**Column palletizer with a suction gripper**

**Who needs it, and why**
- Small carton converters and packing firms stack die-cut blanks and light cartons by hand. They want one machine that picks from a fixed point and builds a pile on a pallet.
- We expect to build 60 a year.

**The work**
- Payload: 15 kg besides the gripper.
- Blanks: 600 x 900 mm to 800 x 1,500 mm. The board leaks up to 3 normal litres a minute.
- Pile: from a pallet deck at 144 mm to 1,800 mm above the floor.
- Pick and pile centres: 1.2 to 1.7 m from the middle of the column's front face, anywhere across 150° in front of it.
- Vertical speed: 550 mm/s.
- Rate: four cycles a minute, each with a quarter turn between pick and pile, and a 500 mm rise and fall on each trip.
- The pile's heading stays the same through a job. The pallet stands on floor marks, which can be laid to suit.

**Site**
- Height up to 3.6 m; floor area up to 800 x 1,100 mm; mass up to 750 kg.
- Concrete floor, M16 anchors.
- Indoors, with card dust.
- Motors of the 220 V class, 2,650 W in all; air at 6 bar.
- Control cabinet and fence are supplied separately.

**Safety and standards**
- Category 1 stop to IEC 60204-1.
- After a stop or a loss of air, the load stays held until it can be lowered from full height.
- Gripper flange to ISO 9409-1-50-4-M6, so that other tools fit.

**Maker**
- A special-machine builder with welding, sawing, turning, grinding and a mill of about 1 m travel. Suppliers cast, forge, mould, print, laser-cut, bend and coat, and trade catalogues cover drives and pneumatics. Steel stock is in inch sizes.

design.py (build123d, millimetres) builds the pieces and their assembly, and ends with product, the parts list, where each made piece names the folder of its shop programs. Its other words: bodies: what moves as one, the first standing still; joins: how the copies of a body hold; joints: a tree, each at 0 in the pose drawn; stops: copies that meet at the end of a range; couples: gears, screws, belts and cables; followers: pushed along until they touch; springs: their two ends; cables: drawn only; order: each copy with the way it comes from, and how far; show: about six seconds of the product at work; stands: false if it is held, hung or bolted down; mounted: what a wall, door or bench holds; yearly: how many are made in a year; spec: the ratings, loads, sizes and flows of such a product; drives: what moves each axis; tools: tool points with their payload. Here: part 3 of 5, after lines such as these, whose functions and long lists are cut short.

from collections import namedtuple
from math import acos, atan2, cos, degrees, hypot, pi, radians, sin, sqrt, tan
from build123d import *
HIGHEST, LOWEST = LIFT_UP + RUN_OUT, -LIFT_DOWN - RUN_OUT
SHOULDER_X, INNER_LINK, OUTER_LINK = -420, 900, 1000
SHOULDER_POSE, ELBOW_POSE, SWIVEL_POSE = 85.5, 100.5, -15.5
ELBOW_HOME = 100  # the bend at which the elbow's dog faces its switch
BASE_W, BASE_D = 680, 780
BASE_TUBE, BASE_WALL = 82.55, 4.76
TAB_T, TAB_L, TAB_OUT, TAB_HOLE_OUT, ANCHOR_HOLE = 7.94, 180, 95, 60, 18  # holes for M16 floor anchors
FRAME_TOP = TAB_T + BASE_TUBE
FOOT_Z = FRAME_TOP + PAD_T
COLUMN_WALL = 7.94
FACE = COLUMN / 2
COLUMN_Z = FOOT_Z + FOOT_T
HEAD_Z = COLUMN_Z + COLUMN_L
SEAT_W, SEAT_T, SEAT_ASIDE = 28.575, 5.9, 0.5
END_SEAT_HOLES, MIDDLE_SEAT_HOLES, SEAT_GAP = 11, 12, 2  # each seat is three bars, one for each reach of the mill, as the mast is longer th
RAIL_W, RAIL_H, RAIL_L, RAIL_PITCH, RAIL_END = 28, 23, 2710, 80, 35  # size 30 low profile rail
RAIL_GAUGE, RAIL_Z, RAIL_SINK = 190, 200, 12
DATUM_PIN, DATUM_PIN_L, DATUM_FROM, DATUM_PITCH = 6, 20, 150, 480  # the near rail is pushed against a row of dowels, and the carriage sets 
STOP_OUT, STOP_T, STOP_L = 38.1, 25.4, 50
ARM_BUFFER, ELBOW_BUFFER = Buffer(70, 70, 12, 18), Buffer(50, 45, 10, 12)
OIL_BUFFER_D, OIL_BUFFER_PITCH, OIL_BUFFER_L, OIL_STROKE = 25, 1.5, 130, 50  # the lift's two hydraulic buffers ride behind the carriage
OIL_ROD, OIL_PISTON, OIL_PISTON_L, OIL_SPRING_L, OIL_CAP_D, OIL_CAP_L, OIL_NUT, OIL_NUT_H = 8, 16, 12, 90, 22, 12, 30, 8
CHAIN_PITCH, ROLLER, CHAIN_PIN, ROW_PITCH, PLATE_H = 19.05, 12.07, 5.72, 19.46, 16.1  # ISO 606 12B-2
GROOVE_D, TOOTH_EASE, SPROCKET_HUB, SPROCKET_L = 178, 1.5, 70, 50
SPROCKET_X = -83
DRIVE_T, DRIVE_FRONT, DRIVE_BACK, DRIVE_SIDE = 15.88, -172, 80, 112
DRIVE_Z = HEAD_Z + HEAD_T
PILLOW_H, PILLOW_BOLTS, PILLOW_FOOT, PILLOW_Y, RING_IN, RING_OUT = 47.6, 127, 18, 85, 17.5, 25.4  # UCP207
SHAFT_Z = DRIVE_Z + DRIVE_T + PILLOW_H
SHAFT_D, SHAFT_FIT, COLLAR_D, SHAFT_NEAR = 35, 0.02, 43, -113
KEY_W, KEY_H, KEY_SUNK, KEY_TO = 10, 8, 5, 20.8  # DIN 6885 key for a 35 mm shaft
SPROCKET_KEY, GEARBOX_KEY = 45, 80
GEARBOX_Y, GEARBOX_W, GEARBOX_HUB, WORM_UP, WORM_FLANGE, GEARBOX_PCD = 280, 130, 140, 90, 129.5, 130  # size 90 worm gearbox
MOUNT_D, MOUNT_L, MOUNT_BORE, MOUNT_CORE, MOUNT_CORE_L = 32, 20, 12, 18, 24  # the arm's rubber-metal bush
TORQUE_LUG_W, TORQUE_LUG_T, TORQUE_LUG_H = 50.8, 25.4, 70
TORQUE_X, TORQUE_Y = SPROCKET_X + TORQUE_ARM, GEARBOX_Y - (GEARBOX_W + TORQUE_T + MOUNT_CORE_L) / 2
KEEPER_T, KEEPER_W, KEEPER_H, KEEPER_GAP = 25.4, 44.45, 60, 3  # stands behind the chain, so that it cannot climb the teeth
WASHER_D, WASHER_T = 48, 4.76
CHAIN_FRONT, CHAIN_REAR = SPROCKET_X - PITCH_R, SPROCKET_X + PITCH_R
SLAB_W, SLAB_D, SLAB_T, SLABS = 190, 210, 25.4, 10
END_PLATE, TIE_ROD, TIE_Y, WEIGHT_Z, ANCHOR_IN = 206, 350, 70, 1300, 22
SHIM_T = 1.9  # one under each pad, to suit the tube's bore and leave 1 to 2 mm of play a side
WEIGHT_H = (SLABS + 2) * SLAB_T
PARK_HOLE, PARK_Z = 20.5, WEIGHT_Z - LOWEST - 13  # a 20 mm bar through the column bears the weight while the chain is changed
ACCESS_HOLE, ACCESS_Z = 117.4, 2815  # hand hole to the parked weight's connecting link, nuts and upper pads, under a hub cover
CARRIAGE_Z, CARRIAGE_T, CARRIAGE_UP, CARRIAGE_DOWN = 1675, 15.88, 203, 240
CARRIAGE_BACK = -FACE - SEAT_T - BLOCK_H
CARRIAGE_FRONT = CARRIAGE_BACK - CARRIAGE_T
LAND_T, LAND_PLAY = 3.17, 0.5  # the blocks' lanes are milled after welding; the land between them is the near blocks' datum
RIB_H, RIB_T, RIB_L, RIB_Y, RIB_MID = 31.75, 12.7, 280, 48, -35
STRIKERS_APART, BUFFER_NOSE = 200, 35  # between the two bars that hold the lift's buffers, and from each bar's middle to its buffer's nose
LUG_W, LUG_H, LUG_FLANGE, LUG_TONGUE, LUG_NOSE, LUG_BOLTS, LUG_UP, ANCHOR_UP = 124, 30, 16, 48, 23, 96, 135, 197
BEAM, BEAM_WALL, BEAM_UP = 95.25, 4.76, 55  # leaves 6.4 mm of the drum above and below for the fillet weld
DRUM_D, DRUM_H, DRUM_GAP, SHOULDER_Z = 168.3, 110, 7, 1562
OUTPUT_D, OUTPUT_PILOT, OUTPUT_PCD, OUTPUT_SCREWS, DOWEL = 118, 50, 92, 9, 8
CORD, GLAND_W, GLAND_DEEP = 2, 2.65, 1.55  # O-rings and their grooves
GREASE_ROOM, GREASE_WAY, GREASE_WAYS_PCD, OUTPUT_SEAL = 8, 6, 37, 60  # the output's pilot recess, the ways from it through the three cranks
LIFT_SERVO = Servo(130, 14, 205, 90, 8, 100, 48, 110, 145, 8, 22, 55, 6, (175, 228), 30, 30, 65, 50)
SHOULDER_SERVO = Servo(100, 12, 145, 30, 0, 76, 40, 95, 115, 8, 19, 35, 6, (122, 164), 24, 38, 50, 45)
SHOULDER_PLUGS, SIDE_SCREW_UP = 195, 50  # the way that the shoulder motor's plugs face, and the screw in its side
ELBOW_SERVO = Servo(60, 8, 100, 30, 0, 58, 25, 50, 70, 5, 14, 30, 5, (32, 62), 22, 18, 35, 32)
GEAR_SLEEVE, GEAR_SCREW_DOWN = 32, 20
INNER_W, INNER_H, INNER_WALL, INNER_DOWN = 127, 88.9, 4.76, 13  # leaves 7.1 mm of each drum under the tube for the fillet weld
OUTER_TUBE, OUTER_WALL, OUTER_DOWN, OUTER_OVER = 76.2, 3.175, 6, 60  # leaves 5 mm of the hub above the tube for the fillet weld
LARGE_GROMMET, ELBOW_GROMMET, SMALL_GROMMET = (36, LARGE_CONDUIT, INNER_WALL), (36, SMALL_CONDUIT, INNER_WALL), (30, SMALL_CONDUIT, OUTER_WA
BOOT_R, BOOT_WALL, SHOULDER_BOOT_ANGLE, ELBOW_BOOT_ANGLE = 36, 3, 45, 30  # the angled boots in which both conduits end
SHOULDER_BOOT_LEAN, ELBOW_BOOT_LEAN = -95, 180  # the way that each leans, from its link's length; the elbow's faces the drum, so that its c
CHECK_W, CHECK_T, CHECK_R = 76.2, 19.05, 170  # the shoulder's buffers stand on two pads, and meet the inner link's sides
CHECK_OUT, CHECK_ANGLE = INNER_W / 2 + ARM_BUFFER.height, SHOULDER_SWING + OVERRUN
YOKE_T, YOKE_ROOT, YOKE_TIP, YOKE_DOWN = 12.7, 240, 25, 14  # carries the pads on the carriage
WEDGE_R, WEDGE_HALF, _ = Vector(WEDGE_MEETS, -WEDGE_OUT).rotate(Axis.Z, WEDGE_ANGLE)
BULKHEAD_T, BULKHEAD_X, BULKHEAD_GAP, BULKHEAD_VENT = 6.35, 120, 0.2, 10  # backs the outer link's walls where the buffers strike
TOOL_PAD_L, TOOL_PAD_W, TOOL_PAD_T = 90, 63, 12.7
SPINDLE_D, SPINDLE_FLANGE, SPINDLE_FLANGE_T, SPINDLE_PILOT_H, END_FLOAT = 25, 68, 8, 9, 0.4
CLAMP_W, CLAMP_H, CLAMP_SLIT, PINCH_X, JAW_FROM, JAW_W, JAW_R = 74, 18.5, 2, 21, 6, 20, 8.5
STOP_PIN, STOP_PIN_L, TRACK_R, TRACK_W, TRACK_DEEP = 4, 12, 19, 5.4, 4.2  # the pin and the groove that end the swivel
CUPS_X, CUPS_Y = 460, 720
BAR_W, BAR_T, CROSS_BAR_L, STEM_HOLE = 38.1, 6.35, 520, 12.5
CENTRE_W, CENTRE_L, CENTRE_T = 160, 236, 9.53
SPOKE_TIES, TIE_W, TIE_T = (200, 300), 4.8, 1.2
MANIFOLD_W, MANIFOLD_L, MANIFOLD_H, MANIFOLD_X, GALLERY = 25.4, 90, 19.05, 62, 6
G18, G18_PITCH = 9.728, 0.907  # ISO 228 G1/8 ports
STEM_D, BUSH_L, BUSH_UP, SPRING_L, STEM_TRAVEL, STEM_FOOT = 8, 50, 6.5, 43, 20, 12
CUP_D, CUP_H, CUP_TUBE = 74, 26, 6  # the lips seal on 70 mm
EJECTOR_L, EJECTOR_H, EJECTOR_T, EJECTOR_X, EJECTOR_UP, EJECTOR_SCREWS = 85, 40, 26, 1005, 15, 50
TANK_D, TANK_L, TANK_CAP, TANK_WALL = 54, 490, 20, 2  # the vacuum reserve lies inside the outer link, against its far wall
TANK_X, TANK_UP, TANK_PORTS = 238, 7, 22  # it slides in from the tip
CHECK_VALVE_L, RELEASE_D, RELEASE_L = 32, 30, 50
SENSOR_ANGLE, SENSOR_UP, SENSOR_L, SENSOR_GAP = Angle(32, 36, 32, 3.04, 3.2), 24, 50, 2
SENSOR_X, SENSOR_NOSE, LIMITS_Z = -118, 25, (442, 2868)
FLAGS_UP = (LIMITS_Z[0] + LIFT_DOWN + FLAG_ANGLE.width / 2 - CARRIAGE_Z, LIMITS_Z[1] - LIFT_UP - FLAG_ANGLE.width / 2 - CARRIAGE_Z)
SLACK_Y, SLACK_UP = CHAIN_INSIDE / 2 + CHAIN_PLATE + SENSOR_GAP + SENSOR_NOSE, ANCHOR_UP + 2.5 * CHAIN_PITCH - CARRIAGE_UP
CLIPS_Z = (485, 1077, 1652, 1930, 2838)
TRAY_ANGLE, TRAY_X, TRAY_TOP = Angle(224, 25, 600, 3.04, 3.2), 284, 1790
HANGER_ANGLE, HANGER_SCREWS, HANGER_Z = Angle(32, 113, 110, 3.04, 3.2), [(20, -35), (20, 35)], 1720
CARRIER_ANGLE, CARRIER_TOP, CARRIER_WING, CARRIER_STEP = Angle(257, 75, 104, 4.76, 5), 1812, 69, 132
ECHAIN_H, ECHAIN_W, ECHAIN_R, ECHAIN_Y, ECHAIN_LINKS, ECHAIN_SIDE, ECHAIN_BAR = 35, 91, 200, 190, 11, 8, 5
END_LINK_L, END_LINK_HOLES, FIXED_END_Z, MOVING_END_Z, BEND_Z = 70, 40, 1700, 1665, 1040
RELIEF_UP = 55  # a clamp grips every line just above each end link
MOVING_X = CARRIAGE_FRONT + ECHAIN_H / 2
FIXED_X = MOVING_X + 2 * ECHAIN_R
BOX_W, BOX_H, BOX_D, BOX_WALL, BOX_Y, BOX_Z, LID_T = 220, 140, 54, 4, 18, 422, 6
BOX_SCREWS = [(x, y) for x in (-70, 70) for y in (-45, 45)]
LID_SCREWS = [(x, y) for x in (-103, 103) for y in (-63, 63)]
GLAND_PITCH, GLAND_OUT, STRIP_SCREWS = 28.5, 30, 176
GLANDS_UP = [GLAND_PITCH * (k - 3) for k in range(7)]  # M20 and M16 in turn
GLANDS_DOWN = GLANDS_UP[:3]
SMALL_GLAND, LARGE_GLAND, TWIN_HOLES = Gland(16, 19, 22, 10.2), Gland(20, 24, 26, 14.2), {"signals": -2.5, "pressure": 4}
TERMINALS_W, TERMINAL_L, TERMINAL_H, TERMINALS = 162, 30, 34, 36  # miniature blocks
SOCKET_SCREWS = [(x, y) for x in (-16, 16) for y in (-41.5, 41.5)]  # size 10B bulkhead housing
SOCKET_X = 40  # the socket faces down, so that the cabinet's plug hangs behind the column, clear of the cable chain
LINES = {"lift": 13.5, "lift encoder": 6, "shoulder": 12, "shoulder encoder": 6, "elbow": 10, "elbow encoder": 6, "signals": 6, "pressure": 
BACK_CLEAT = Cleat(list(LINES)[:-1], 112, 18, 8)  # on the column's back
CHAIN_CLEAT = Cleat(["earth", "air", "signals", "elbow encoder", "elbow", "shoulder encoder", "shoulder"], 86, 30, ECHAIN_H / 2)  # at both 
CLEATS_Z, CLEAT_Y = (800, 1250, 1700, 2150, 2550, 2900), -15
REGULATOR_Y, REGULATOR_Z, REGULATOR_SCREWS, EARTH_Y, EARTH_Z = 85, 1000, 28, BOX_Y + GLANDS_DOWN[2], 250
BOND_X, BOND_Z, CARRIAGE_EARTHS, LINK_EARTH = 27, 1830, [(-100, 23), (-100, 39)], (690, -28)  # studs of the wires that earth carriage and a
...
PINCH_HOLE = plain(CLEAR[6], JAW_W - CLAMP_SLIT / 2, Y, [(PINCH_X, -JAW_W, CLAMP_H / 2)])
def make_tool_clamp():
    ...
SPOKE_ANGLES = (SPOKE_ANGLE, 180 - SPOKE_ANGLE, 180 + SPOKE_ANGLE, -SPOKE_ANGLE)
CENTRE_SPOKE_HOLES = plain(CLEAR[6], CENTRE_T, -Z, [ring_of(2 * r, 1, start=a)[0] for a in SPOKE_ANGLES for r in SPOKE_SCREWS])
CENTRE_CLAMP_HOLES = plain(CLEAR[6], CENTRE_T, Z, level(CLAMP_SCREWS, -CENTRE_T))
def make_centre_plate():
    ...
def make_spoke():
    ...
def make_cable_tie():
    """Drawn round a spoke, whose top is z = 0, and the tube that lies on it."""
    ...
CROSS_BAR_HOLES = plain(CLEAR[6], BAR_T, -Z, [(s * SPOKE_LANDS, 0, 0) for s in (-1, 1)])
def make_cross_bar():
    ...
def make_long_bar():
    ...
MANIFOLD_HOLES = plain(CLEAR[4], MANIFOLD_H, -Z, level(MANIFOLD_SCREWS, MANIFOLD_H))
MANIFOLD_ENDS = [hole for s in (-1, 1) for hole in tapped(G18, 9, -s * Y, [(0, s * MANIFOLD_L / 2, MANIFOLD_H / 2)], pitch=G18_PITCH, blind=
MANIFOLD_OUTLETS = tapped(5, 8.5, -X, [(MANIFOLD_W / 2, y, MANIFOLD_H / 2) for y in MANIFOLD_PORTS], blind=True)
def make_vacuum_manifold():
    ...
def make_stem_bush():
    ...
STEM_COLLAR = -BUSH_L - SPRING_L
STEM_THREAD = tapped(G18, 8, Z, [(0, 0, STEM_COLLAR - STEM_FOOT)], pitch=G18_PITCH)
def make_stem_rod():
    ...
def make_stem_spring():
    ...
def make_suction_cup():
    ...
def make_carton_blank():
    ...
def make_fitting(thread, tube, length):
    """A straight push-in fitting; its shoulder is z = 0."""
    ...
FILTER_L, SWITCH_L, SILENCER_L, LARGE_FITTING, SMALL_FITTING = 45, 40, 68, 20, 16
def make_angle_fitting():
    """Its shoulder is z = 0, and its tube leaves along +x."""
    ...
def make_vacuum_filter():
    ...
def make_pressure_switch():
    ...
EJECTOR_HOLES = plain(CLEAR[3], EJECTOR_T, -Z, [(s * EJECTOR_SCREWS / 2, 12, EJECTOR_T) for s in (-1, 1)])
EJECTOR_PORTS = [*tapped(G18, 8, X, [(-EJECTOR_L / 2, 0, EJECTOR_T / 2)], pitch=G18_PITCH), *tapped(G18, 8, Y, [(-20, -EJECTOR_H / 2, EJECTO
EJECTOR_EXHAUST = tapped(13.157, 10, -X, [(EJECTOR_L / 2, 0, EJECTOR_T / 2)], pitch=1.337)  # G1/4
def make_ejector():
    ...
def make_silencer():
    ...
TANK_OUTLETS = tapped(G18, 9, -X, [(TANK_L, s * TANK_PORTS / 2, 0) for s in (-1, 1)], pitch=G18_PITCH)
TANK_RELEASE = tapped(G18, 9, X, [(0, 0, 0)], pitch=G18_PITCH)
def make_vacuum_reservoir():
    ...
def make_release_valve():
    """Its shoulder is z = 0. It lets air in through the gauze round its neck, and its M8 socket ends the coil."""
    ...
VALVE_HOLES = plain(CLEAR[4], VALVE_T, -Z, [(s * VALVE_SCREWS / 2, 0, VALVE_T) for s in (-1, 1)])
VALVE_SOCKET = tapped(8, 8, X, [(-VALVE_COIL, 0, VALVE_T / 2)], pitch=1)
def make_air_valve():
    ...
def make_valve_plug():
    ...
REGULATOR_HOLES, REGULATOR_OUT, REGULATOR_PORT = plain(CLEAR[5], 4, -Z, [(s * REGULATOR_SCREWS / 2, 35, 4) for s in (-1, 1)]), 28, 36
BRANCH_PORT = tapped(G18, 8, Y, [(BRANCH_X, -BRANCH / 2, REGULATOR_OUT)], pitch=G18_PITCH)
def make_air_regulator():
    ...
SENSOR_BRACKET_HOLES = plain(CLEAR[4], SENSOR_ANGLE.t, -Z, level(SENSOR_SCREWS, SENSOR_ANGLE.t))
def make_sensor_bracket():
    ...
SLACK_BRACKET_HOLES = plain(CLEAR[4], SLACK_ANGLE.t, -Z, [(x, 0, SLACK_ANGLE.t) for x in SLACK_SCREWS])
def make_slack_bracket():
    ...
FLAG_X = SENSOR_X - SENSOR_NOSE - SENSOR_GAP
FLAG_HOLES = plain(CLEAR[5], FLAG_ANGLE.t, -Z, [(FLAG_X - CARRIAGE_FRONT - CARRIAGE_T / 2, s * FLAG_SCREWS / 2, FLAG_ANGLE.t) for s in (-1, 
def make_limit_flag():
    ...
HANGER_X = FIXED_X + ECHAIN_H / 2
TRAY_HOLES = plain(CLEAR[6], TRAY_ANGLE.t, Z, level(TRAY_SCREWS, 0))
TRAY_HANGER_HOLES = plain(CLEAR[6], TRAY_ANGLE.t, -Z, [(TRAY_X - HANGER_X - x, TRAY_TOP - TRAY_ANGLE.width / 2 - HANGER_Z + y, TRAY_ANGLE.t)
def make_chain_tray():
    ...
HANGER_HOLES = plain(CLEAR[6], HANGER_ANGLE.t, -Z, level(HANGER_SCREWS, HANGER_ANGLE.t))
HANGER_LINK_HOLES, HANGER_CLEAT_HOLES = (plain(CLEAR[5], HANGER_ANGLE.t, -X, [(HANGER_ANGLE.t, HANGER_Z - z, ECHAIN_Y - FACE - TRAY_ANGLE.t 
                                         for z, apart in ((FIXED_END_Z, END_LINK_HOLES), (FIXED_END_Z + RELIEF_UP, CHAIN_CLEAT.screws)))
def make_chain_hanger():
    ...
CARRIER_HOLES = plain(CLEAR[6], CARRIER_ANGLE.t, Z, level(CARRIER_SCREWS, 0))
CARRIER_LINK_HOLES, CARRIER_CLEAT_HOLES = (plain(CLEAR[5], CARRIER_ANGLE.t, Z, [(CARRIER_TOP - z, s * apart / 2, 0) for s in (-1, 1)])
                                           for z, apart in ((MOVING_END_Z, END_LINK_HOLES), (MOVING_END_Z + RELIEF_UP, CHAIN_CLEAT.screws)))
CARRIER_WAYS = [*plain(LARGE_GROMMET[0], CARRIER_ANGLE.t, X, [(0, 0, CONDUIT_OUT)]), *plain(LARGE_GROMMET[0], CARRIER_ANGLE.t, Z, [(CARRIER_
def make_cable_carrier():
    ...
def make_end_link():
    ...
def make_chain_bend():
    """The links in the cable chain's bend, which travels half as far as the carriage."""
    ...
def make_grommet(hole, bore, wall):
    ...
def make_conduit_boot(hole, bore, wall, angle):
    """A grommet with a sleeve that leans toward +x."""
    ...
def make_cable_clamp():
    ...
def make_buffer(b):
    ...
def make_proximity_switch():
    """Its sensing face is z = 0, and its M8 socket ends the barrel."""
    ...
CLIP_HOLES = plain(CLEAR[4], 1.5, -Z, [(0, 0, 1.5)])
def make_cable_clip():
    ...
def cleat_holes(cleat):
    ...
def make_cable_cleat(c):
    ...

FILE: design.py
# The terminal box lies on z = 0 with its top toward +y.
BOX_HOLES = plain(CLEAR[5], BOX_WALL, -Z, level(BOX_SCREWS, BOX_WALL))
BOX_LARGE_GLANDS = tapped(LARGE_GLAND.thread, BOX_WALL, -Y, [(x, BOX_H / 2, GLAND_OUT) for x in GLANDS_UP[::2]], pitch=1.5)
BOX_SMALL_GLANDS = [hole for side, row in ((1, GLANDS_UP[1::2]), (-1, GLANDS_DOWN))
                    for hole in tapped(SMALL_GLAND.thread, BOX_WALL, -side * Y, [(x, side * BOX_H / 2, GLAND_OUT) for x in row], pitch=1.5)]
BOX_GLANDS = BOX_LARGE_GLANDS + BOX_SMALL_GLANDS
STRIP_FLOOR = BOX_WALL + 8
BOX_THREADS = [
    *tapped(4, 12, -Z, level(LID_SCREWS, BOX_D)),
    *tapped(4, 10, -Z, [(s * STRIP_SCREWS / 2, 0, STRIP_FLOOR) for s in (-1, 1)]),
    *tapped(4, BOX_WALL, Y, [(SOCKET_X + x, -BOX_H / 2, GLAND_OUT + z) for z, x in SOCKET_SCREWS]),
    *tapped(6, 10, -Z, [(*BOX_EARTH, STRIP_FLOOR)]),
]


def make_terminal_box():
    with BuildPart() as box:
        with BuildSketch():
            RectangleRounded(BOX_W, BOX_H, 6)
        extrude(amount=BOX_D)
        with BuildSketch(Plane.XY.offset(BOX_WALL)):
            Rectangle(BOX_W - 2 * BOX_WALL, BOX_H - 2 * BOX_WALL)
            with Locations(LID_SCREWS):
                Circle(6, mode=Mode.SUBTRACT)
        extrude(amount=BOX_D, mode=Mode.SUBTRACT)
        with GridLocations(STRIP_SCREWS, 0, 2, 1):
            Cylinder(6, STRIP_FLOOR, align=ON_FLOOR)
        with Locations(BOX_EARTH):
            Cylinder(EARTH_BOSS / 2, STRIP_FLOOR, align=ON_FLOOR)
        with Locations((SOCKET_X, -BOX_H / 2, GLAND_OUT)):
            Box(65, 2 * BOX_WALL, 35, mode=Mode.SUBTRACT)
        drill(BOX_HOLES + BOX_GLANDS + BOX_THREADS)
    return box.part


LID_HOLES = plain(CLEAR[4], LID_T, -Z, level(LID_SCREWS, LID_T))
LID_THREAD = tapped(6, 10, Z, [(*LID_EARTH, -LID_BOSS_H)])


def make_box_lid():
    with BuildPart() as lid:
        with BuildSketch():
            RectangleRounded(BOX_W, BOX_H, 6)
        extrude(amount=LID_T)
        Box(BOX_W - 28, BOX_H - 12, LID_T - 3, align=ON_FLOOR, mode=Mode.SUBTRACT)
        with Locations((*LID_EARTH, LID_T)):
            Cylinder(EARTH_BOSS / 2, LID_T + LID_BOSS_H, align=HANGING)
        drill(LID_HOLES + LID_THREAD)
    return lid.part


STRIP_HOLES = plain(CLEAR[4], 1, -Z, [(s * STRIP_SCREWS / 2, 0, 1) for s in (-1, 1)])


def make_terminal_strip():
    with BuildPart() as strip:
        Box(STRIP_SCREWS + 10, 15, 5.5, align=ON_FLOOR)  # EN 60715 top-hat rail, 15 x 5.5
        with Locations((0, 0, 1)):
            Box(STRIP_SCREWS + 10, 10.5, 5.5, align=ON_FLOOR, mode=Mode.SUBTRACT)
        with Locations((0, 0, TERMINAL_H)):
            Box(TERMINALS_W, TERMINAL_L, TERMINAL_H - 5.5, align=HANGING)
            with GridLocations(TERMINALS_W / TERMINALS, 0, TERMINALS - 1, 1):
                Box(0.8, TERMINAL_L, 2, align=HANGING, mode=Mode.SUBTRACT)
        drill(STRIP_HOLES)
    return strip.part


SOCKET_HOLES = plain(CLEAR[4], 4, -Z, level(SOCKET_SCREWS, 4))


def make_base_socket():
    with BuildPart() as socket:
        with BuildSketch():
            RectangleRounded(43, 93, 4)
        extrude(amount=4)
        with BuildSketch():
            RectangleRounded(43, 73, 6)
        extrude(amount=28)
        Box(33, 63, 12, align=HANGING)
        with Locations((0, 0, 18)):
            Box(35, 65, 10, align=ON_FLOOR, mode=Mode.SUBTRACT)
        with Locations((0, 0, 10)), GridLocations(5, 7, 6, 7):
            Cylinder(1.2, 8, align=ON_FLOOR, mode=Mode.SUBTRACT)
        drill(SOCKET_HOLES)
    return socket.part

def make_cable_gland(g, holes=None):
    """holes: the lines that a seal with several holes takes, and their places."""
    with BuildPart() as gland:
        Cylinder(g.thread / 2, 8, align=HANGING)
        with BuildSketch():
            RegularPolygon(g.across / 2, 6, major_radius=False, rotation=30)
        extrude(amount=5)
        Cylinder(g.across / 2 - 0.5, g.length, align=ON_FLOOR)
        chamfer(gland.edges().sort_by(Axis.Z)[-1], 2.5)
        for x, d in [(x, LINES[line]) for line, x in holes.items()] if holes else [(0, g.bore)]:
            with Locations((x, 0)):
                Cylinder(d / 2, 2 * g.length, mode=Mode.SUBTRACT)
    return gland.part


SPLITTER_HOLES = plain(CLEAR[4], SPLITTER_T, -Z, [(s * SPLITTER_SCREWS / 2, 0, SPLITTER_T) for s in (-1, 1)])


def make_sensor_splitter():
    with BuildPart() as splitter:
        with BuildSketch():
            RectangleRounded(SPLITTER_SCREWS + 14, 30, 4)
        extrude(amount=SPLITTER_T)
        with Locations(SPLITTER_PORTS):
            Cylinder(5, SPLITTER_T + 10, align=ON_FLOOR)
        with Locations(SPLITTER_TRUNK):
            Cylinder(7.5, SPLITTER_T + 10, align=ON_FLOOR)
        drill(SPLITTER_HOLES)
    return splitter.part


LUG_TAIL = (0, 20, 3)


def make_earth_lug():
    with BuildPart() as lug:
        Cylinder(6, LUG_T, align=ON_FLOOR)
        Box(5, 12, LUG_T, align=(Align.CENTER, Align.MIN, Align.MIN))
        with Locations((0, 10)):
            Box(6, 10, 6, align=(Align.CENTER, Align.MIN, Align.MIN))
        Cylinder(3.2, LUG_T, align=ON_FLOOR, mode=Mode.SUBTRACT)
    return lug.part


def make_toothed_washer():
    with BuildPart() as washer:
        with BuildSketch():
            Circle(5.5)
            Circle(3.2, mode=Mode.SUBTRACT)
            with PolarLocations(5.5, 8):
                Rectangle(2, 1.5, mode=Mode.SUBTRACT)
        extrude(amount=TOOTHED_T)
    return washer.part


# ================================================================ standard parts
CAP_HEAD = {3: (5.5, 2.5), 4: (7, 3), 5: (8.5, 4), 6: (10, 5), 8: (13, 6), 10: (16, 8), 12: (18, 10), 16: (24, 14)}  # head and key
BUTTON_HEAD = {4: (7.6, 2.5), 5: (9.5, 3), 6: (10.5, 4)}
HEXAGON = {5: (8, 3.5), 6: (10, 4), 10: (16, 6.4), 12: (18, 7.5), 14: (21, 8.8), 16: (24, 10)}  # across flats, and a bolt's head height
NUT_H, THIN_NUT_H, LOCK_NUT_H = {5: 4.7, 6: 5.2, 16: 14.8}, {12: 6, 16: 8}, 19.6
BOLT_WASHER, SAFETY_WASHER, BUSH_WASHER = (15, 28, 2.5), (13, 18, 1.5), (13, 24, 2.5)  # bore, outside and thickness


def hexagon(across, z=0):
    with BuildSketch(Plane.XY.offset(z)) as section:
        RegularPolygon(across / 2, 6, major_radius=False)
    return section.sketch


def shank(d, length):
    return [(0, -length), (d / 2 - 0.5, -length), (d / 2, 0.5 - length)]


def make_cap_screw(d, length):
    head, key = CAP_HEAD[d]
    with BuildPart() as screw:
        revolve(half_section(*shank(d, length), (d / 2, 0), (head / 2, 0), (head / 2, 0.9 * d), (head / 2 - 0.1 * d, d), (0, d)), Axis.Z)
        extrude(hexagon(key, 0.45 * d), d, mode=Mode.SUBTRACT)
    return screw.part


def make_button_screw(d, length):
    head, key = BUTTON_HEAD[d]
    with BuildPart() as screw:
        revolve(half_section(*shank(d, length), (d / 2, 0), (head / 2, 0), (head / 2, 0.08 * d), (0.4 * head, 0.35 * d), (0.42 * d, 0.55 * d), (0, 0.55 * d)), Axis.Z)
        extrude(hexagon(key, 0.2 * d), d, mode=Mode.SUBTRACT)
    return screw.part


def make_sunk_screw(d, length):
    with BuildPart() as screw:
        revolve(half_section(*shank(d, length), (d / 2, -0.62 * d), (1.12 * d, 0), (0, 0)), Axis.Z)
        extrude(hexagon(d - 2, -0.4 * d), d, mode=Mode.SUBTRACT)
    return screw.part


def make_set_screw(d, length):
    with BuildPart() as screw:
        revolve(half_section(*shank(d, length), (d / 2, 0), (0, 0)), Axis.Z)
        extrude(hexagon(d / 2, -0.4 * length), length, mode=Mode.SUBTRACT)
    return screw.part


def make_bolt(d, length):
    with BuildPart() as bolt:
        revolve(half_section(*shank(d, length), (d / 2, 0), (0, 0)), Axis.Z)
        extrude(hexagon(HEXAGON[d][0]), HEXAGON[d][1])
    return bolt.part


def make_nut(d, height, across=None):
    with BuildPart() as nut:
        extrude(hexagon(across or HEXAGON[d][0]), height)
        Cylinder(d / 2, height, align=ON_FLOOR, mode=Mode.SUBTRACT)
    return nut.part


def make_lock_nut():
    with BuildPart() as nut:
        add(make_nut(16, NUT_H[16]))
        revolve(half_section((8, NUT_H[16]), (11.3, NUT_H[16]), (11.3, LOCK_NUT_H - 1.7), (9.6, LOCK_NUT_H), (8, LOCK_NUT_H)), Axis.Z)
    return nut.part


def make_washer(bore, outside, thick):
    with BuildPart() as washer:
        Cylinder(outside / 2, thick, align=ON_FLOOR)
        Cylinder(bore / 2, thick, align=ON_FLOOR, mode=Mode.SUBTRACT)
    return washer.part


def make_grease_plug():
    with BuildPart() as plug:
        revolve(half_section(*shank(8, 8), (4, 0), (6, 0), (6, 2.5), (5.5, 3), (0, 3)), Axis.Z)
        extrude(hexagon(4, -0.5), 4, mode=Mode.SUBTRACT)
    return plug.part


def make_pin(d, length, align):
    with BuildPart() as pin:
        Cylinder(d / 2, length, align=align)
        chamfer(pin.edges().filter_by(GeomType.CIRCLE), min(0.6, d / 10))
    return pin.part


def make_o_ring(bore):
    with BuildPart() as ring:
        Torus((bore + CORD) / 2, CORD / 2)
    return ring.part


# ================================================================ where things stand
def frame(origin, z=Z, x=X):
    return Location(Plane(origin, x_dir=x, z_dir=z))


def seats(places, holes, above=0.0):
    """Where fasteners stand: on the mouth of each hole, pointing into it."""
    places = places if isinstance(places, list) else [places]
    return [place * Location(Plane(hole.at - hole.along * above, z_dir=-hole.along)) for place in places for hole in holes]


def many(piece, places):
    return [place * piece for place in places]


WORLD = Location()
FOOT_AT, COLUMN_AT, HEAD_AT, DRIVE_AT = (Pos(0, 0, z) for z in (FOOT_Z, COLUMN_Z, HEAD_Z, DRIVE_Z))
TUBE_Z, SIDE_X = TAB_T + BASE_TUBE / 2, (BASE_W - BASE_TUBE) / 2
CROSS_Y = (-(BASE_D - BASE_TUBE) / 2, -FACE, FACE, (BASE_D - BASE_TUBE) / 2)
RAILS = [frame((-FACE - SEAT_T, y, RAIL_Z), -X, Z) for y in RAILS_Y]
DATUM_PINS = seats(COLUMN_AT, DATUM_HOLES, -COLUMN_WALL)
GUIDES = [frame((-FACE - SEAT_T, y, CARRIAGE_Z + z), -X, Z if z > 0 else -Z) for y, z in BLOCKS]
END_SEAT_X = RAIL_END + (END_SEAT_HOLES - 1) * RAIL_PITCH / 2
STOP_REACH = STRIKERS_APART / 2 + BUFFER_NOSE + OIL_TIP - OIL_STROKE + STOP_T / 2

SHAFT = frame((SPROCKET_X, 0, SHAFT_Z), Y, Z)
SPROCKET = frame((SPROCKET_X, COLLAR_FROM, SHAFT_Z), -Y, Z)
KEYS = [SHAFT * frame((SHAFT_D / 2 - KEY_SUNK, 0, middle), X, Z) for middle, _ in SHAFT_KEYS]
PILLOWS = [frame((SPROCKET_X, s * PILLOW_Y, SHAFT_Z), s * Y, -s * X) for s in (-1, 1)]
GEARBOX = frame((SPROCKET_X, GEARBOX_Y, SHAFT_Z), -Y)
TORQUE_PLATE = GEARBOX * Pos(0, 0, GEARBOX_W / 2)
TORQUE_BUSH = frame((TORQUE_X, TORQUE_Y + MOUNT_CORE_L / 2, SHAFT_Z), Y)
LIFT_MOTOR = frame((SPROCKET_X - WORM_FLANGE, GEARBOX_Y, SHAFT_Z + WORM_UP), -X, Y)
SHAFT_WASHER = SHAFT * Pos(0, 0, GEARBOX_Y + GEARBOX_HUB / 2)

WEIGHT_TOP = WEIGHT_Z + WEIGHT_H
WEIGHT_PLATES = [Pos(0, 0, WEIGHT_Z), Pos(0, 0, WEIGHT_TOP - SLAB_T)]
SHIMS = [plate * frame(way * END_PLATE / 2 + Z * SLAB_T / 2, way, Z.cross(way)) for plate in WEIGHT_PLATES for way in (X, Y, -X, -Y)]
SLIDERS = [shim * Pos(0, 0, SHIM_T) for shim in SHIMS]
ANCHORS = [Pos(CHAIN_FRONT, 0, CARRIAGE_Z + ANCHOR_UP), Pos(CHAIN_REAR, 0, WEIGHT_TOP - ANCHOR_IN - ANCHOR_END)]

CARRIAGE = frame((CARRIAGE_BACK, 0, CARRIAGE_Z), -X, -Y)
STRIKERS = [frame((CARRIAGE_BACK + LAND_T + STOP_OUT / 2, 0, CARRIAGE_Z + RIB_MID + s * STRIKERS_APART / 2), s * Z) for s in (-1, 1)]
LIFT_BUFFERS = [striker * Pos(0, 0, BUFFER_NOSE) for striker in STRIKERS]
LUG = Pos(CARRIAGE_FRONT, 0, CARRIAGE_Z + LUG_UP)
LUG_NUTS = [Pos(CHAIN_FRONT, 0, CARRIAGE_Z + LUG_UP + z) for z in (LUG_H / 2, -LUG_H / 2 - NUT_H[16])]
BEAM_AT = Pos(SHOULDER_X, 0, SHOULDER_Z + BEAM_UP)
CHECK_Z = SHOULDER_Z - DRUM_GAP - INNER_DOWN - INNER_H / 2
CHECKS = [Pos(SHOULDER_X, 0, CHECK_Z) * Rot(0, 0, 180 + s * CHECK_ANGLE) * frame((CHECK_R, s * CHECK_OUT, 0), -s * Y) for s in (-1, 1)]
VALVE = CARRIAGE * Pos(0, VALVE_UP, CARRIAGE_T)
VALVE_PLUG = seats(VALVE, VALVE_SOCKET)[0]
SPLITTER = BEAM_AT * frame((SPLITTER_X, BEAM / 2, 0), Y, -X)
CARRIER = frame((CARRIAGE_FRONT - CARRIER_ANGLE.t, ECHAIN_Y, CARRIER_TOP), X, -Z)
FLAGS = [frame((FLAG_X, -FACE, CARRIAGE_Z + z), -Y, -X) for z in FLAGS_UP]

INNER = Pos(SHOULDER_X, 0, SHOULDER_Z - DRUM_GAP) * Rot(0, 0, 180 + SHOULDER_POSE)  # on the top of its hub, x along the link
ELBOW = INNER * Pos(INNER_LINK, 0, -DRUM_H)
OUTER = ELBOW * Pos(0, 0, -DRUM_GAP) * Rot(0, 0, ELBOW_POSE)
HOUSINGS = [Pos(SHOULDER_X, 0, SHOULDER_Z) * Rot(0, 0, SHOULDER_PLUGS), ELBOW * Rot(0, 0, -90)]
HUBS = [INNER * Rot(0, 0, 180), OUTER * Rot(0, 0, 180 - ELBOW_HOME)]
OUTPUTS = [hub * Pos(0, 0, DRUM_GAP) for hub in HUBS]
COVERS = [*[hub * Pos(0, 0, -DRUM_H) for hub in HUBS], frame((CHAIN_REAR, FACE, ACCESS_Z), -Y)]
MOTORS = [housing * Pos(0, 0, DRUM_H) for housing in HOUSINGS]
INNER_TUBE_AT = INNER * Pos(0, 0, -INNER_DOWN - INNER_H / 2)
CABLE_CLAMP = INNER_TUBE_AT * Pos(INNER_TUBE_HOLES[2].at)
OUTER_TUBE_AT = OUTER * Pos(0, 0, -OUTER_DOWN - OUTER_TUBE / 2)
WEDGE = INNER * Pos(INNER_LINK - WEDGE_R, 0, -INNER_DOWN - INNER_H)
SHOULDER_BOOT = INNER_TUBE_AT * Pos(INNER_TUBE_HOLES[0].at) * Rot(0, 0, SHOULDER_BOOT_LEAN)
ELBOW_BOOT = OUTER_TUBE_AT * Pos(OUTER_TOP_HOLES[0].at) * Rot(0, 0, ELBOW_BOOT_LEAN)
TANK = OUTER_TUBE_AT * Pos(TANK_X, (OUTER_TUBE - TANK_D) / 2 - OUTER_WALL, TANK_UP)
CHECK_VALVE, TANK_FITTING, RELEASE_VALVE = seats(TANK, TANK_OUTLETS + TANK_RELEASE)
EJECTOR = OUTER_TUBE_AT * frame((EJECTOR_X, -OUTER_TUBE / 2, EJECTOR_UP), -Y)

TIP = OUTER_TUBE_AT * Pos(OUTER_LINK, 0, -OUTER_TUBE / 2 - TOOL_PAD_T)  # on the tool pad's face, which is the flange
SPINDLE_WASHER = TIP * frame((0, 0, SPINDLE_END), -Z)
TOOL = TIP * Pos(0, 0, -SPINDLE_FLANGE_T - END_FLOAT - CLAMP_H) * Rot(0, 0, SWIVEL_POSE)
SPOKES = [TOOL * Rot(0, 0, a) * Pos(0, 0, -CENTRE_T) for a in SPOKE_ANGLES]
BARS_TOP = BAR_T - CENTRE_T
CROSS_BARS = [TOOL * Pos(0, s * CUPS_Y / 2, BARS_TOP) for s in (-1, 1)]
MANIFOLD = TOOL * Pos(MANIFOLD_X, 0)
CORNERS = [(1, -1), (-1, -1), (-1, 1), (1, 1)]
STEMS = [TOOL * Pos(i * CUPS_X / 2, j * CUPS_Y / 2, BARS_TOP + BUSH_UP) for i, j in CORNERS]
ANGLE_FITTINGS = [stem * frame((0, 0, 0), Z, Vector(-i, -j)) for stem, (i, j) in zip(STEMS[2:], CORNERS[2:])]
LIPS = BARS_TOP + BUSH_UP + STEM_COLLAR - STEM_FOOT - CUP_H

SENSOR_BRACKETS = [*[frame((SENSOR_X, -FACE, z), -Y) for z in LIMITS_Z], BEAM_AT * frame((HOME_BRACKET_X, 0, -BEAM / 2), -Z)]
SLACK_BRACKET = frame((CHAIN_FRONT, SLACK_Y, CARRIAGE_Z + CARRIAGE_UP), Z, Y)
SWITCHES = [*[bracket * frame((-SENSOR_NOSE, 0, SENSOR_UP), X, Y) for bracket in SENSOR_BRACKETS], SLACK_BRACKET * frame((-SENSOR_NOSE, 0, SLACK_UP), X, Y),
            WEDGE * frame((WEDGE_R - HOME_BRACKET_X + SENSOR_NOSE, 0, -WEDGE_SENSOR_DOWN), -X, Y)]
SWITCH_NUTS = [*[switch * Pos(0, 0, SENSOR_NOSE + z) for switch in SWITCHES[:4] for z in (-THIN_NUT_H[12], SENSOR_ANGLE.t)], WEDGE * frame(WEDGE_SENSOR[0].at, X, Y)]
CLIPS = [frame((0, -FACE, z), -Y) for z in CLIPS_Z]
TRAY = frame((TRAY_X, FACE + TRAY_ANGLE.t, TRAY_TOP - TRAY_ANGLE.width / 2), -Y, -X)
HANGER = frame((HANGER_X, FACE + TRAY_ANGLE.t, HANGER_Z), Y)
BEND = frame((MOVING_X + ECHAIN_R, ECHAIN_Y, BEND_Z), -Y)
CHAIN_CLEATS = [frame((HANGER_X, ECHAIN_Y, FIXED_END_Z + RELIEF_UP), -X, Y), frame((CARRIAGE_FRONT, ECHAIN_Y, MOVING_END_Z + RELIEF_UP), X, Y)]
BOX = frame((FACE, BOX_Y, BOX_Z), X, Y)
LID = BOX * Pos(0, 0, BOX_D)
SOCKET = BOX * frame((SOCKET_X, -BOX_H / 2, GLAND_OUT), -Y, Z)
CLEATS = [frame((FACE, CLEAT_Y, z), X, Y) for z in CLEATS_Z]
REGULATOR = frame((FACE, REGULATOR_Y, REGULATOR_Z), X, Y)
PRESSURE_SWITCH = seats(REGULATOR, BRANCH_PORT)[0]
EARTHS = [frame((FACE, EARTH_Y, EARTH_Z), X, Y), frame((BOND_X, FACE, BOND_Z), Y, -X), *[CARRIAGE * frame((*stud, CARRIAGE_T), Z, Y) for stud in CARRIAGE_EARTHS],
          INNER_TUBE_AT * frame(INNER_EARTH_THREAD[0].at, Z, -Y), BOX * frame((*BOX_EARTH, STRIP_FLOOR), Z, -Y), LID * frame(LID_THREAD[0].at, -Z, -Y)]
EARTH_LUGS = [stud * Pos(0, 0, TOOTHED_T) for stud in EARTHS]

if __name__ == "__main__":
    assembly = Compound(children=[
        *many(make_side_tube(), [Pos(s * SIDE_X, 0, TUBE_Z) for s in (-1, 1)]),  # Side tube
        *many(make_cross_tube(), [Pos(0, y, TUBE_Z) for y in CROSS_Y]),  # Cross tube
        *many(make_anchor_tab(), [Pos(i * SIDE_X, j * BASE_D / 2) * Rot(0, 0, 90 - 90 * j) for i in (-1, 1) for j in (-1, 1)]),  # Anchor tab
        Pos(0, 0, FRAME_TOP) * make_base_pad(),  # Base pad-1
        Pos(0, 0, FRAME_TOP) * make_deck(),  # Deck-1
        FOOT_AT * make_foot_flange(),  # Foot flange-1
        *many(make_cap_screw(16, 35), seats(FOOT_AT, FOOT_HOLES)),  # Foot screw
        COLUMN_AT * make_column(),  # Column-1
        *many(make_grommet(PARK_HOLE, 0, COLUMN_WALL), seats(COLUMN_AT, SERVICE_HOLES[:2])),  # Parking plug
        HEAD_AT * make_head_plate(),  # Head plate-1
        *many(make_rail_seat(), [rail * Pos(x, 0, -SEAT_T) for rail in RAILS for x in (END_SEAT_X, RAIL_L - END_SEAT_X)]),  # Rail seat
        *many(make_middle_rail_seat(), [rail * Pos(RAIL_L / 2, 0, -SEAT_T) for rail in RAILS]),  # Middle rail seat
        *many(make_lift_stop(), [Pos(-FACE - STOP_OUT / 2, 0, CARRIAGE_Z + RIB_MID + z) for z in (LOWEST - STOP_REACH, HIGHEST + STOP_REACH)]),  # Lift stop
        *many(make_pin(DATUM_PIN, DATUM_PIN_L, ON_FLOOR), DATUM_PINS),  # Rail dowel
        *many(make_rail(), RAILS),  # Rail
        *many(make_cap_screw(8, 25), seats(RAILS, RAIL_HOLES)),  # Rail screw

        DRIVE_AT * make_drive_plate(),  # Drive plate-1
        DRIVE_AT * Pos(CHAIN_REAR + (PLATE_H + KEEPER_T) / 2 + KEEPER_GAP, 0, DRIVE_T) * make_chain_keeper(),  # Chain keeper-1
        DRIVE_AT * Pos(TORQUE_X, TORQUE_Y - TORQUE_LUG_T / 2, DRIVE_T) * make_torque_lug(),  # Torque lug-1
        TORQUE_PLATE * make_torque_plate(),  # Torque plate-1
        TORQUE_BUSH * make_torque_bush(),  # Torque bush-1
        TORQUE_BUSH * make_torque_bush_core(),  # Torque bush core-1
        TORQUE_BUSH * Pos(0, 0, MOUNT_CORE_L / 2) * make_washer(*BUSH_WASHER),  # Torque washer-1
        TORQUE_BUSH * Pos(0, 0, MOUNT_CORE_L / 2 + BUSH_WASHER[2]) * make_bolt(12, 45),  # Torque bolt-1
        *many(make_washer(*SAFETY_WASHER), seats(DRIVE_AT, DRIVE_PLATE_HOLES)),  # Drive washer
        *many(make_cap_screw(12, 30), seats(DRIVE_AT, DRIVE_PLATE_HOLES, SAFETY_WASHER[2])),  # Drive screw
        SHAFT * make_sprocket_shaft(),  # Sprocket shaft-1
        KEYS[0] * make_key(SPROCKET_KEY),  # Sprocket key-1
        KEYS[1] * make_key(GEARBOX_KEY),  # Gearbox key-1
        SPROCKET * make_sprocket(),  # Sprocket-1
        *many(make_set_screw(8, 12), [seats(SPROCKET, [hole], r + 12 - SPROCKET_HUB / 2)[0] for hole, r in zip(SPROCKET_HOLES, (SHAFT_D / 2 - KEY_SUNK + KEY_H, SHAFT_R))]),  # Sprocket set screw
        *many(make_pillow_block(), PILLOWS),  # Pillow block
        *many(make_pillow_ring(), PILLOWS),  # Pillow block ring
        *many(make_set_screw(8, 8), seats(PILLOWS, PILLOW_RING_HOLES, SHAFT_R + 8 - PILLOW_RING_HOLES[0].at.Y)),  # Ring set screw
        *many(make_washer(*BOLT_WASHER), seats(PILLOWS, PILLOW_HOLES)),  # Pillow washer
        *many(make_bolt(14, 35), seats(PILLOWS, PILLOW_HOLES, BOLT_WASHER[2])),  # Pillow bolt
        SHAFT * Pos(0, 0, PILLOW_Y + RING_OUT) * make_shaft_sleeve(),  # Shaft sleeve-1
        GEARBOX * make_gearbox_case(),  # Gearbox case-1
        SHAFT * Pos(0, 0, GEARBOX_Y) * make_gearbox_wheel(),  # Gearbox wheel-1
        LIFT_MOTOR * make_gearbox_worm(),  # Gearbox worm-1
        *many(make_bolt(10, 30), seats(TORQUE_PLATE, TORQUE_PLATE_HOLES)),  # Gearbox bolt
        *many(make_end_washer(), [SHAFT_WASHER, SPINDLE_WASHER]),  # End washer
        *many(make_cap_screw(10, 25), [place * Pos(0, 0, WASHER_T) for place in (SHAFT_WASHER, SPINDLE_WASHER)]),  # End screw
        LIFT_MOTOR * make_servo_case(LIFT_SERVO),  # Lift motor-1
        LIFT_MOTOR * make_servo_rotor(LIFT_SERVO),  # Lift rotor-1
        *many(make_cap_screw(8, 25), seats(LIFT_MOTOR, servo_holes(LIFT_SERVO))),  # Lift motor screw

        *many(make_weight_plate(), WEIGHT_PLATES),  # Weight plate
        *many(make_weight_slab(), [Pos(CHAIN_REAR, 0, WEIGHT_Z + (k + 1) * SLAB_T) for k in range(SLABS)]),  # Weight slab
        *many(make_pin(16, TIE_ROD, HANGING), [Pos(CHAIN_REAR, s * TIE_Y, WEIGHT_Z + (WEIGHT_H + TIE_ROD) / 2) for s in (-1, 1)]),  # Tie rod
        *many(make_lock_nut(), [frame((CHAIN_REAR, s * TIE_Y, z), way) for z, way in ((WEIGHT_Z, -Z), (WEIGHT_TOP, Z)) for s in (-1, 1)]),  # Tie nut
        *many(make_pad_shim(), SHIMS),  # Pad shim
        *many(make_weight_pad(), SLIDERS),  # Weight pad
        *many(make_sunk_screw(5, 25), seats(SLIDERS, WEIGHT_PAD_HOLES, -SLIDER_SUNK)),  # Pad screw
        *many(make_chain_anchor(), ANCHORS),  # Chain anchor
        *many(make_chain_end(), ANCHORS),  # Chain end
        *many(make_nut(16, NUT_H[16]), LUG_NUTS),  # Anchor nut
        *many(make_nut(16, THIN_NUT_H[16]), [LUG_NUTS[1] * Pos(0, 0, -THIN_NUT_H[16]), Pos(CHAIN_REAR, 0, WEIGHT_TOP)]),  # Anchor lock nut

        *many(make_guide_block(), GUIDES),  # Guide block
        *many(make_grease_nipple(), seats(GUIDES, NIPPLE_THREAD)),  # Grease nipple
        CARRIAGE * make_carriage_plate(),  # Carriage plate-1
        *many(make_cap_screw(8, 25), seats(CARRIAGE, CARRIAGE_HOLES)),  # Block screw
        *many(make_carriage_rib(), [Pos(CARRIAGE_BACK + LAND_T + RIB_H / 2, s * RIB_Y, CARRIAGE_Z + RIB_MID) for s in (-1, 1)]),  # Carriage rib
        *many(make_striker(), STRIKERS),  # Striker
        *many(make_lift_buffer(), LIFT_BUFFERS),  # Lift buffer
        *many(make_buffer_rod(), LIFT_BUFFERS),  # Buffer rod
        *many(make_buffer_spring(), LIFT_BUFFERS),  # Buffer spring
        *many(make_nut(OIL_BUFFER_D, OIL_NUT_H, OIL_NUT), [striker * frame((0, 0, STOP_T / 2), Z, Y) for striker in STRIKERS]),  # Buffer nut
        LUG * make_chain_lug(),  # Chain lug-1
        *many(make_bolt(10, 30), seats(LUG, LUG_HOLES)),  # Lug bolt
        BEAM_AT * make_shoulder_beam(),  # Shoulder beam-1
        Pos(SHOULDER_X, 0, CHECK_Z - YOKE_DOWN) * make_stop_yoke(),  # Stop yoke-1
        *many(make_shoulder_stop(), CHECKS),  # Shoulder stop
        *many(make_buffer(ARM_BUFFER), CHECKS),  # Arm buffer

        *many(make_joint_housing(), HOUSINGS),  # Joint housing
        *many(make_joint_hub(), HUBS),  # Joint hub
        *many(make_hub_cover(), COVERS),  # Hub cover
        *many(make_button_screw(5, 10), seats(COVERS, COVER_HOLES)),  # Cover screw

        *many(make_cap_screw(6, 8), seats(HUBS, HUB_DOG_THREAD)),  # Home dog
        *many(make_cap_screw(6, 35), seats(HOUSINGS, CASE_HOLES)),  # Case screw
        *many(make_cap_screw(10, 30), seats(HUBS, HUB_HOLES)),  # Output screw
        *many(make_pin(DOWEL, 20, ON_FLOOR), [output * Pos(*DOWEL_AT, OUTPUT_FACE - 10) for output in OUTPUTS]),  # Dowel
        *many(make_o_ring(126), [place for housing, motor in zip(HOUSINGS, MOTORS) for place in (housing * Pos(0, 0, CASE_SEAL), motor * Pos(0, 0, ADAPTER_SEAL))]),  # Pilot O-ring
        *many(make_cap_screw(6, 20), seats(MOTORS, ADAPTER_HOLES)),  # Adapter screw
        *many(make_grease_plug(), seats(MOTORS, GREASE_VENT) + seats(HUBS, HUB_GREASE_PORT)),  # Grease plug
        *many(make_o_ring(OUTPUT_SEAL), [output * Pos(0, 0, OUTPUT_FACE + GLAND_DEEP / 2) for output in OUTPUTS]),  # Output O-ring
        HOUSINGS[0] * make_reducer_case(),  # Shoulder reducer case-1
        OUTPUTS[0] * make_reducer_output(),  # Shoulder reducer output-1
        MOTORS[0] * make_input_gear(SHOULDER_SERVO),  # Shoulder input gear-1
        MOTORS[0] * make_shoulder_adapter(),  # Shoulder adapter-1
        MOTORS[0] * Pos(0, 0, -GLAND_DEEP / 2) * make_o_ring(SHOULDER_SERVO.pilot),  # Shoulder motor O-ring-1
        MOTORS[0] * make_servo_case(SHOULDER_SERVO, SIDE_SCREW_THREAD, angled=True),  # Shoulder motor-1
        seats(MOTORS[0], SIDE_SCREW_THREAD)[0] * make_button_screw(4, 8),  # Motor side screw-1
        MOTORS[0] * make_servo_rotor(SHOULDER_SERVO),  # Shoulder rotor-1
        *many(make_cap_screw(8, 20), seats(MOTORS[0], servo_holes(SHOULDER_SERVO))),  # Shoulder motor screw
        HOUSINGS[1] * make_reducer_case(),  # Elbow reducer case-1
        OUTPUTS[1] * make_reducer_output(),  # Elbow reducer output-1
        MOTORS[1] * make_input_gear(ELBOW_SERVO),  # Elbow input gear-1
        MOTORS[1] * make_elbow_adapter(),  # Elbow adapter-1
        MOTORS[1] * Pos(0, 0, -GLAND_DEEP / 2) * make_o_ring(ELBOW_SERVO.pilot),  # Elbow motor O-ring-1
        MOTORS[1] * make_servo_case(ELBOW_SERVO),  # Elbow motor-1
        MOTORS[1] * make_servo_rotor(ELBOW_SERVO),  # Elbow rotor-1
        *many(make_cap_screw(5, 16), seats(MOTORS[1], servo_holes(ELBOW_SERVO))),  # Elbow motor screw
        *many(make_set_screw(6, 8), [seats(motor, gear_threads(s), (s.shaft - GEAR_SLEEVE) / 2 + 8)[0] for motor, s in zip(MOTORS, (SHOULDER_SERVO, ELBOW_SERVO))]),  # Gear set screw

        INNER_TUBE_AT * make_inner_tube(),  # Inner tube-1
        WEDGE * make_elbow_stop(),  # Elbow stop-1
        *many(make_buffer(ELBOW_BUFFER), seats(WEDGE, WEDGE_BUFFERS)),  # Elbow buffer
        OUTER_TUBE_AT * make_outer_tube(),  # Outer tube-1
        OUTER_TUBE_AT * frame((BULKHEAD_X - BULKHEAD_T / 2, 0, -BULKHEAD_GAP), X, Y) * make_link_bulkhead(),  # Link bulkhead-1
        *many(make_grommet(*LARGE_GROMMET), seats(CARRIER, CARRIER_WAYS) + seats(INNER_TUBE_AT, INNER_UNDER_HOLES)),  # Large grommet
        SHOULDER_BOOT * make_conduit_boot(*LARGE_GROMMET, SHOULDER_BOOT_ANGLE),  # Shoulder boot-1
        seats(INNER_TUBE_AT, INNER_TUBE_HOLES)[1] * make_grommet(*ELBOW_GROMMET),  # Elbow grommet-1
        CABLE_CLAMP * make_cable_clamp(),  # Cable clamp-1
        ELBOW_BOOT * make_conduit_boot(*SMALL_GROMMET, ELBOW_BOOT_ANGLE),  # Elbow boot-1
        seats(OUTER_TUBE_AT, OUTER_UNDER_HOLES)[0] * make_grommet(*SMALL_GROMMET),  # Small grommet-1

        TIP * make_tool_pad(),  # Tool pad-1
        TIP * make_tool_spindle(),  # Tool spindle-1
        TIP * Pos(-TRACK_R, 0, -STOP_PIN_L) * make_pin(STOP_PIN, STOP_PIN_L, ON_FLOOR),  # Swivel pin-1
        *many(make_sunk_screw(6, 20), seats(TIP, SPINDLE_HOLES, 1.12 * 6 - SPINDLE_HOLES[0].sink / 2)),  # Spindle screw
        TOOL * make_tool_clamp(),  # Tool clamp-1
        *many(make_cap_screw(6, 35), seats(TOOL, PINCH_HOLE)),  # Pinch screw
        TOOL * make_centre_plate(),  # Centre plate-1
        *many(make_spoke(), SPOKES),  # Spoke
        *many(make_cable_tie(), [spoke * Pos(r, 0) for spoke in SPOKES for r in SPOKE_TIES]),  # Cable tie
        *many(make_cross_bar(), CROSS_BARS),  # Cross bar
        *many(make_long_bar(), [TOOL * Pos(s * CUPS_X / 2, 0, -CENTRE_T) * Rot(0, 0, 90) for s in (-1, 1)]),  # Long bar
        *many(make_button_screw(6, 20), seats(TOOL, CENTRE_SPOKE_HOLES) + seats(CROSS_BARS, CROSS_BAR_HOLES) + seats(TOOL, CENTRE_CLAMP_HOLES)),  # Frame screw
        *many(make_stem_bush(), STEMS),  # Stem bush
        *many(make_stem_rod(), STEMS),  # Stem rod
        *many(make_stem_spring(), [stem * Pos(0, 0, STEM_COLLAR) for stem in STEMS]),  # Stem spring
        *many(make_nut(12, THIN_NUT_H[12]), [stem * Pos(0, 0, z - BUSH_UP) for z in (-2 * BAR_T - THIN_NUT_H[12], 0) for stem in STEMS]),  # Stem nut
        *many(make_suction_cup(), [stem * Pos(STEM_THREAD[0].at) for stem in STEMS]),  # Suction cup
        TOOL * Pos(0, 0, LIPS) * make_carton_blank(),  # Carton blank-1
        MANIFOLD * make_vacuum_manifold(),  # Vacuum manifold-1
        *many(make_cap_screw(4, 25), seats(MANIFOLD, MANIFOLD_HOLES)),  # Manifold screw
        *many(make_fitting(5, CUP_TUBE, SMALL_FITTING), seats(MANIFOLD, MANIFOLD_OUTLETS) + STEMS[:2]),  # Small fitting
        *many(make_angle_fitting(), ANGLE_FITTINGS),  # Angle fitting
        seats(MANIFOLD, MANIFOLD_ENDS)[0] * make_vacuum_filter(),  # Vacuum filter-1
        seats(MANIFOLD, MANIFOLD_ENDS)[1] * make_pressure_switch(),  # Vacuum switch-1
        EJECTOR * make_ejector(),  # Ejector-1
        *many(make_cap_screw(3, 30), seats(EJECTOR, EJECTOR_HOLES)),  # Ejector screw
        *many(make_fitting(G18, 8, LARGE_FITTING), [*seats(EJECTOR, EJECTOR_PORTS), TANK_FITTING]),  # Large fitting
        seats(EJECTOR, EJECTOR_EXHAUST)[0] * make_silencer(),  # Silencer-1
        TANK * make_vacuum_reservoir(),  # Vacuum reservoir-1
        *many(make_button_screw(6, 12), seats(OUTER_TUBE_AT, OUTER_TANK_HOLES)),  # Reservoir screw
        CHECK_VALVE * make_fitting(G18, 8, CHECK_VALVE_L),  # Check valve-1
        RELEASE_VALVE * make_release_valve(),  # Release valve-1
        VALVE * make_air_valve(),  # Air valve-1
        *many(make_cap_screw(4, 30), seats(VALVE, VALVE_HOLES)),  # Valve screw
        VALVE_PLUG * make_valve_plug(),  # Valve plug-1
        REGULATOR * make_air_regulator(),  # Air regulator-1
        *many(make_cap_screw(5, 10), seats(REGULATOR, REGULATOR_HOLES)),  # Regulator screw
        PRESSURE_SWITCH * make_pressure_switch(),  # Pressure switch-1

        *many(make_sensor_bracket(), SENSOR_BRACKETS),  # Sensor bracket
        SLACK_BRACKET * make_slack_bracket(),  # Slack bracket-1
        *many(make_button_screw(4, 8), seats(SENSOR_BRACKETS, SENSOR_BRACKET_HOLES) + seats(SLACK_BRACKET, SLACK_BRACKET_HOLES)),  # Bracket screw
        *many(make_proximity_switch(), SWITCHES),  # Proximity switch
        *many(make_nut(12, THIN_NUT_H[12]), SWITCH_NUTS),  # Switch nut
        *many(make_limit_flag(), FLAGS),  # Limit flag
        *many(make_button_screw(5, 12), seats(FLAGS, FLAG_HOLES)),  # Flag screw
        *many(make_cable_clip(), CLIPS),  # Cable clip
        *many(make_button_screw(4, 8), seats(CLIPS, CLIP_HOLES)),  # Clip screw
        TRAY * make_chain_tray(),  # Chain tray-1
        *many(make_button_screw(6, 10), seats(TRAY, TRAY_HOLES)),  # Tray screw
        HANGER * make_chain_hanger(),  # Chain hanger-1
        *many(make_button_screw(6, 12), seats(HANGER, HANGER_HOLES)),  # Hanger screw
        *many(make_nut(6, NUT_H[6]), seats(TRAY, TRAY_HANGER_HOLES)),  # Hanger nut
        CARRIER * make_cable_carrier(),  # Cable carrier-1
        *many(make_cap_screw(6, 16), seats(CARRIER, CARRIER_HOLES)),  # Carrier screw
        *many(make_end_link(), [Pos(FIXED_X, ECHAIN_Y, FIXED_END_Z), frame((MOVING_X, ECHAIN_Y, MOVING_END_Z), Z, -X)]),  # End link
        *many(make_button_screw(5, 8), seats(HANGER, HANGER_LINK_HOLES)),  # Fixed link screw
        *many(make_button_screw(5, 10), seats(CARRIER, CARRIER_LINK_HOLES)),  # Moving link screw
        *many(make_cable_cleat(CHAIN_CLEAT), CHAIN_CLEATS),  # Strain relief
        *many(make_cap_screw(5, 45), seats(CHAIN_CLEATS, cleat_holes(CHAIN_CLEAT))),  # Relief screw
        *many(make_nut(5, NUT_H[5]), seats(HANGER, HANGER_CLEAT_HOLES) + seats(CARRIER, CARRIER_CLEAT_HOLES)),  # Relief nut
        BEND * make_chain_bend(),  # Cable chain bend-1
        SPLITTER * make_sensor_splitter(),  # Sensor splitter-1
        *many(make_cap_screw(4, 25), seats(SPLITTER, SPLITTER_HOLES)),  # Splitter screw
        *many(make_cable_cleat(BACK_CLEAT), CLEATS),  # Cable cleat
        *many(make_cap_screw(5, 25), seats(CLEATS, cleat_holes(BACK_CLEAT))),  # Cleat screw
        BOX * make_terminal_box(),  # Terminal box-1
        *many(make_cap_screw(5, 10), seats(BOX, BOX_HOLES)),  # Box screw
        BOX * Pos(0, 0, STRIP_FLOOR) * make_terminal_strip(),  # Terminal strip-1
        *many(make_button_screw(4, 8), seats(BOX * Pos(0, 0, STRIP_FLOOR), STRIP_HOLES)),  # Strip screw
        SOCKET * make_base_socket(),  # Base socket-1
        *many(make_button_screw(4, 8), seats(SOCKET, SOCKET_HOLES)),  # Socket screw
        *many(make_cable_gland(SMALL_GLAND), seats(BOX, BOX_SMALL_GLANDS)),  # Cable gland
        *many(make_cable_gland(LARGE_GLAND), seats(BOX, BOX_LARGE_GLANDS[:3])),  # Motor cable gland
        BOX * frame(BOX_LARGE_GLANDS[3].at, Y) * make_cable_gland(LARGE_GLAND, TWIN_HOLES),  # Twin gland-1
        LID * make_box_lid(),  # Box lid-1
        *many(make_cap_screw(4, 16), seats(LID, LID_HOLES)),  # Lid screw
        *many(make_toothed_washer(), EARTHS),  # Toothed washer
        *many(make_earth_lug(), EARTH_LUGS),  # Earth lug
        *many(make_cap_screw(6, 10), [lug * Pos(0, 0, LUG_T) for lug in EARTH_LUGS]),  # Earth screw
    ])


# ================================================================ the product
def spot(place, point=(0, 0, 0)):
    return [round(v, 3) for v in (place * Pos(Vector(point))).position]


def heading(place, way):
    return [round(v, 5) for v in ((place * Pos(Vector(way).normalized())).position - place.position)]


def copies(name, first, last=None):
    return [f"{name}-{k}" for k in (range(first, last + 1) if last else range(1, first + 1))]


def made(name, material, finish):
    return {name: {"folder": name.lower().replace(" ", "_"), "material": material, "finish": finish}}


def female(holes):
    return [{"male": False, "d": h.d, "pitch": h.pitch, "from": list(h.at), "to": list(h.at + h.along * h.depth)} for h in holes]


def male(d, pitch, start, end):
    return [{"male": True, "d": d, "pitch": pitch, "from": [0, 0, start], "to": [0, 0, end]}]


def bought(name, material, finish, grams, threads=()):
    return {"bought": name, "material": material, "finish": finish, "grams": grams, **({"threads": threads} if threads else {})}


STEEL, ALUMINIUM, GREY, BLACK = "mild steel S235", "aluminium 6061-T6", "#bdb9b3 paint", "#1b1b1d paint"
PAINTED = ["Side tube", "Cross tube", "Anchor tab", "Base pad", "Deck", "Foot flange", "Column", "Head plate", "Rail seat", "Lift stop", "Drive plate", "Torque plate",
           "Torque lug", "Chain keeper", "Stop yoke", "Link bulkhead", "Middle rail seat",
           "Weight plate", "Weight slab", "Carriage plate", "Carriage rib", "Striker", "Shoulder beam", "Shoulder stop", "Joint housing", "Joint hub", "Hub cover",
           "Inner tube", "Elbow stop", "Outer tube", "Tool pad", "Chain tray", "Chain hanger", "Cable carrier"]
PLATED = ["Chain anchor", "Chain lug", "End washer", "Tool spindle", "Tool clamp", "Sensor bracket", "Slack bracket", "Limit flag", "Pad shim"]
ANODISED = ["Centre plate", "Spoke", "Cross bar", "Long bar", "Vacuum manifold"]
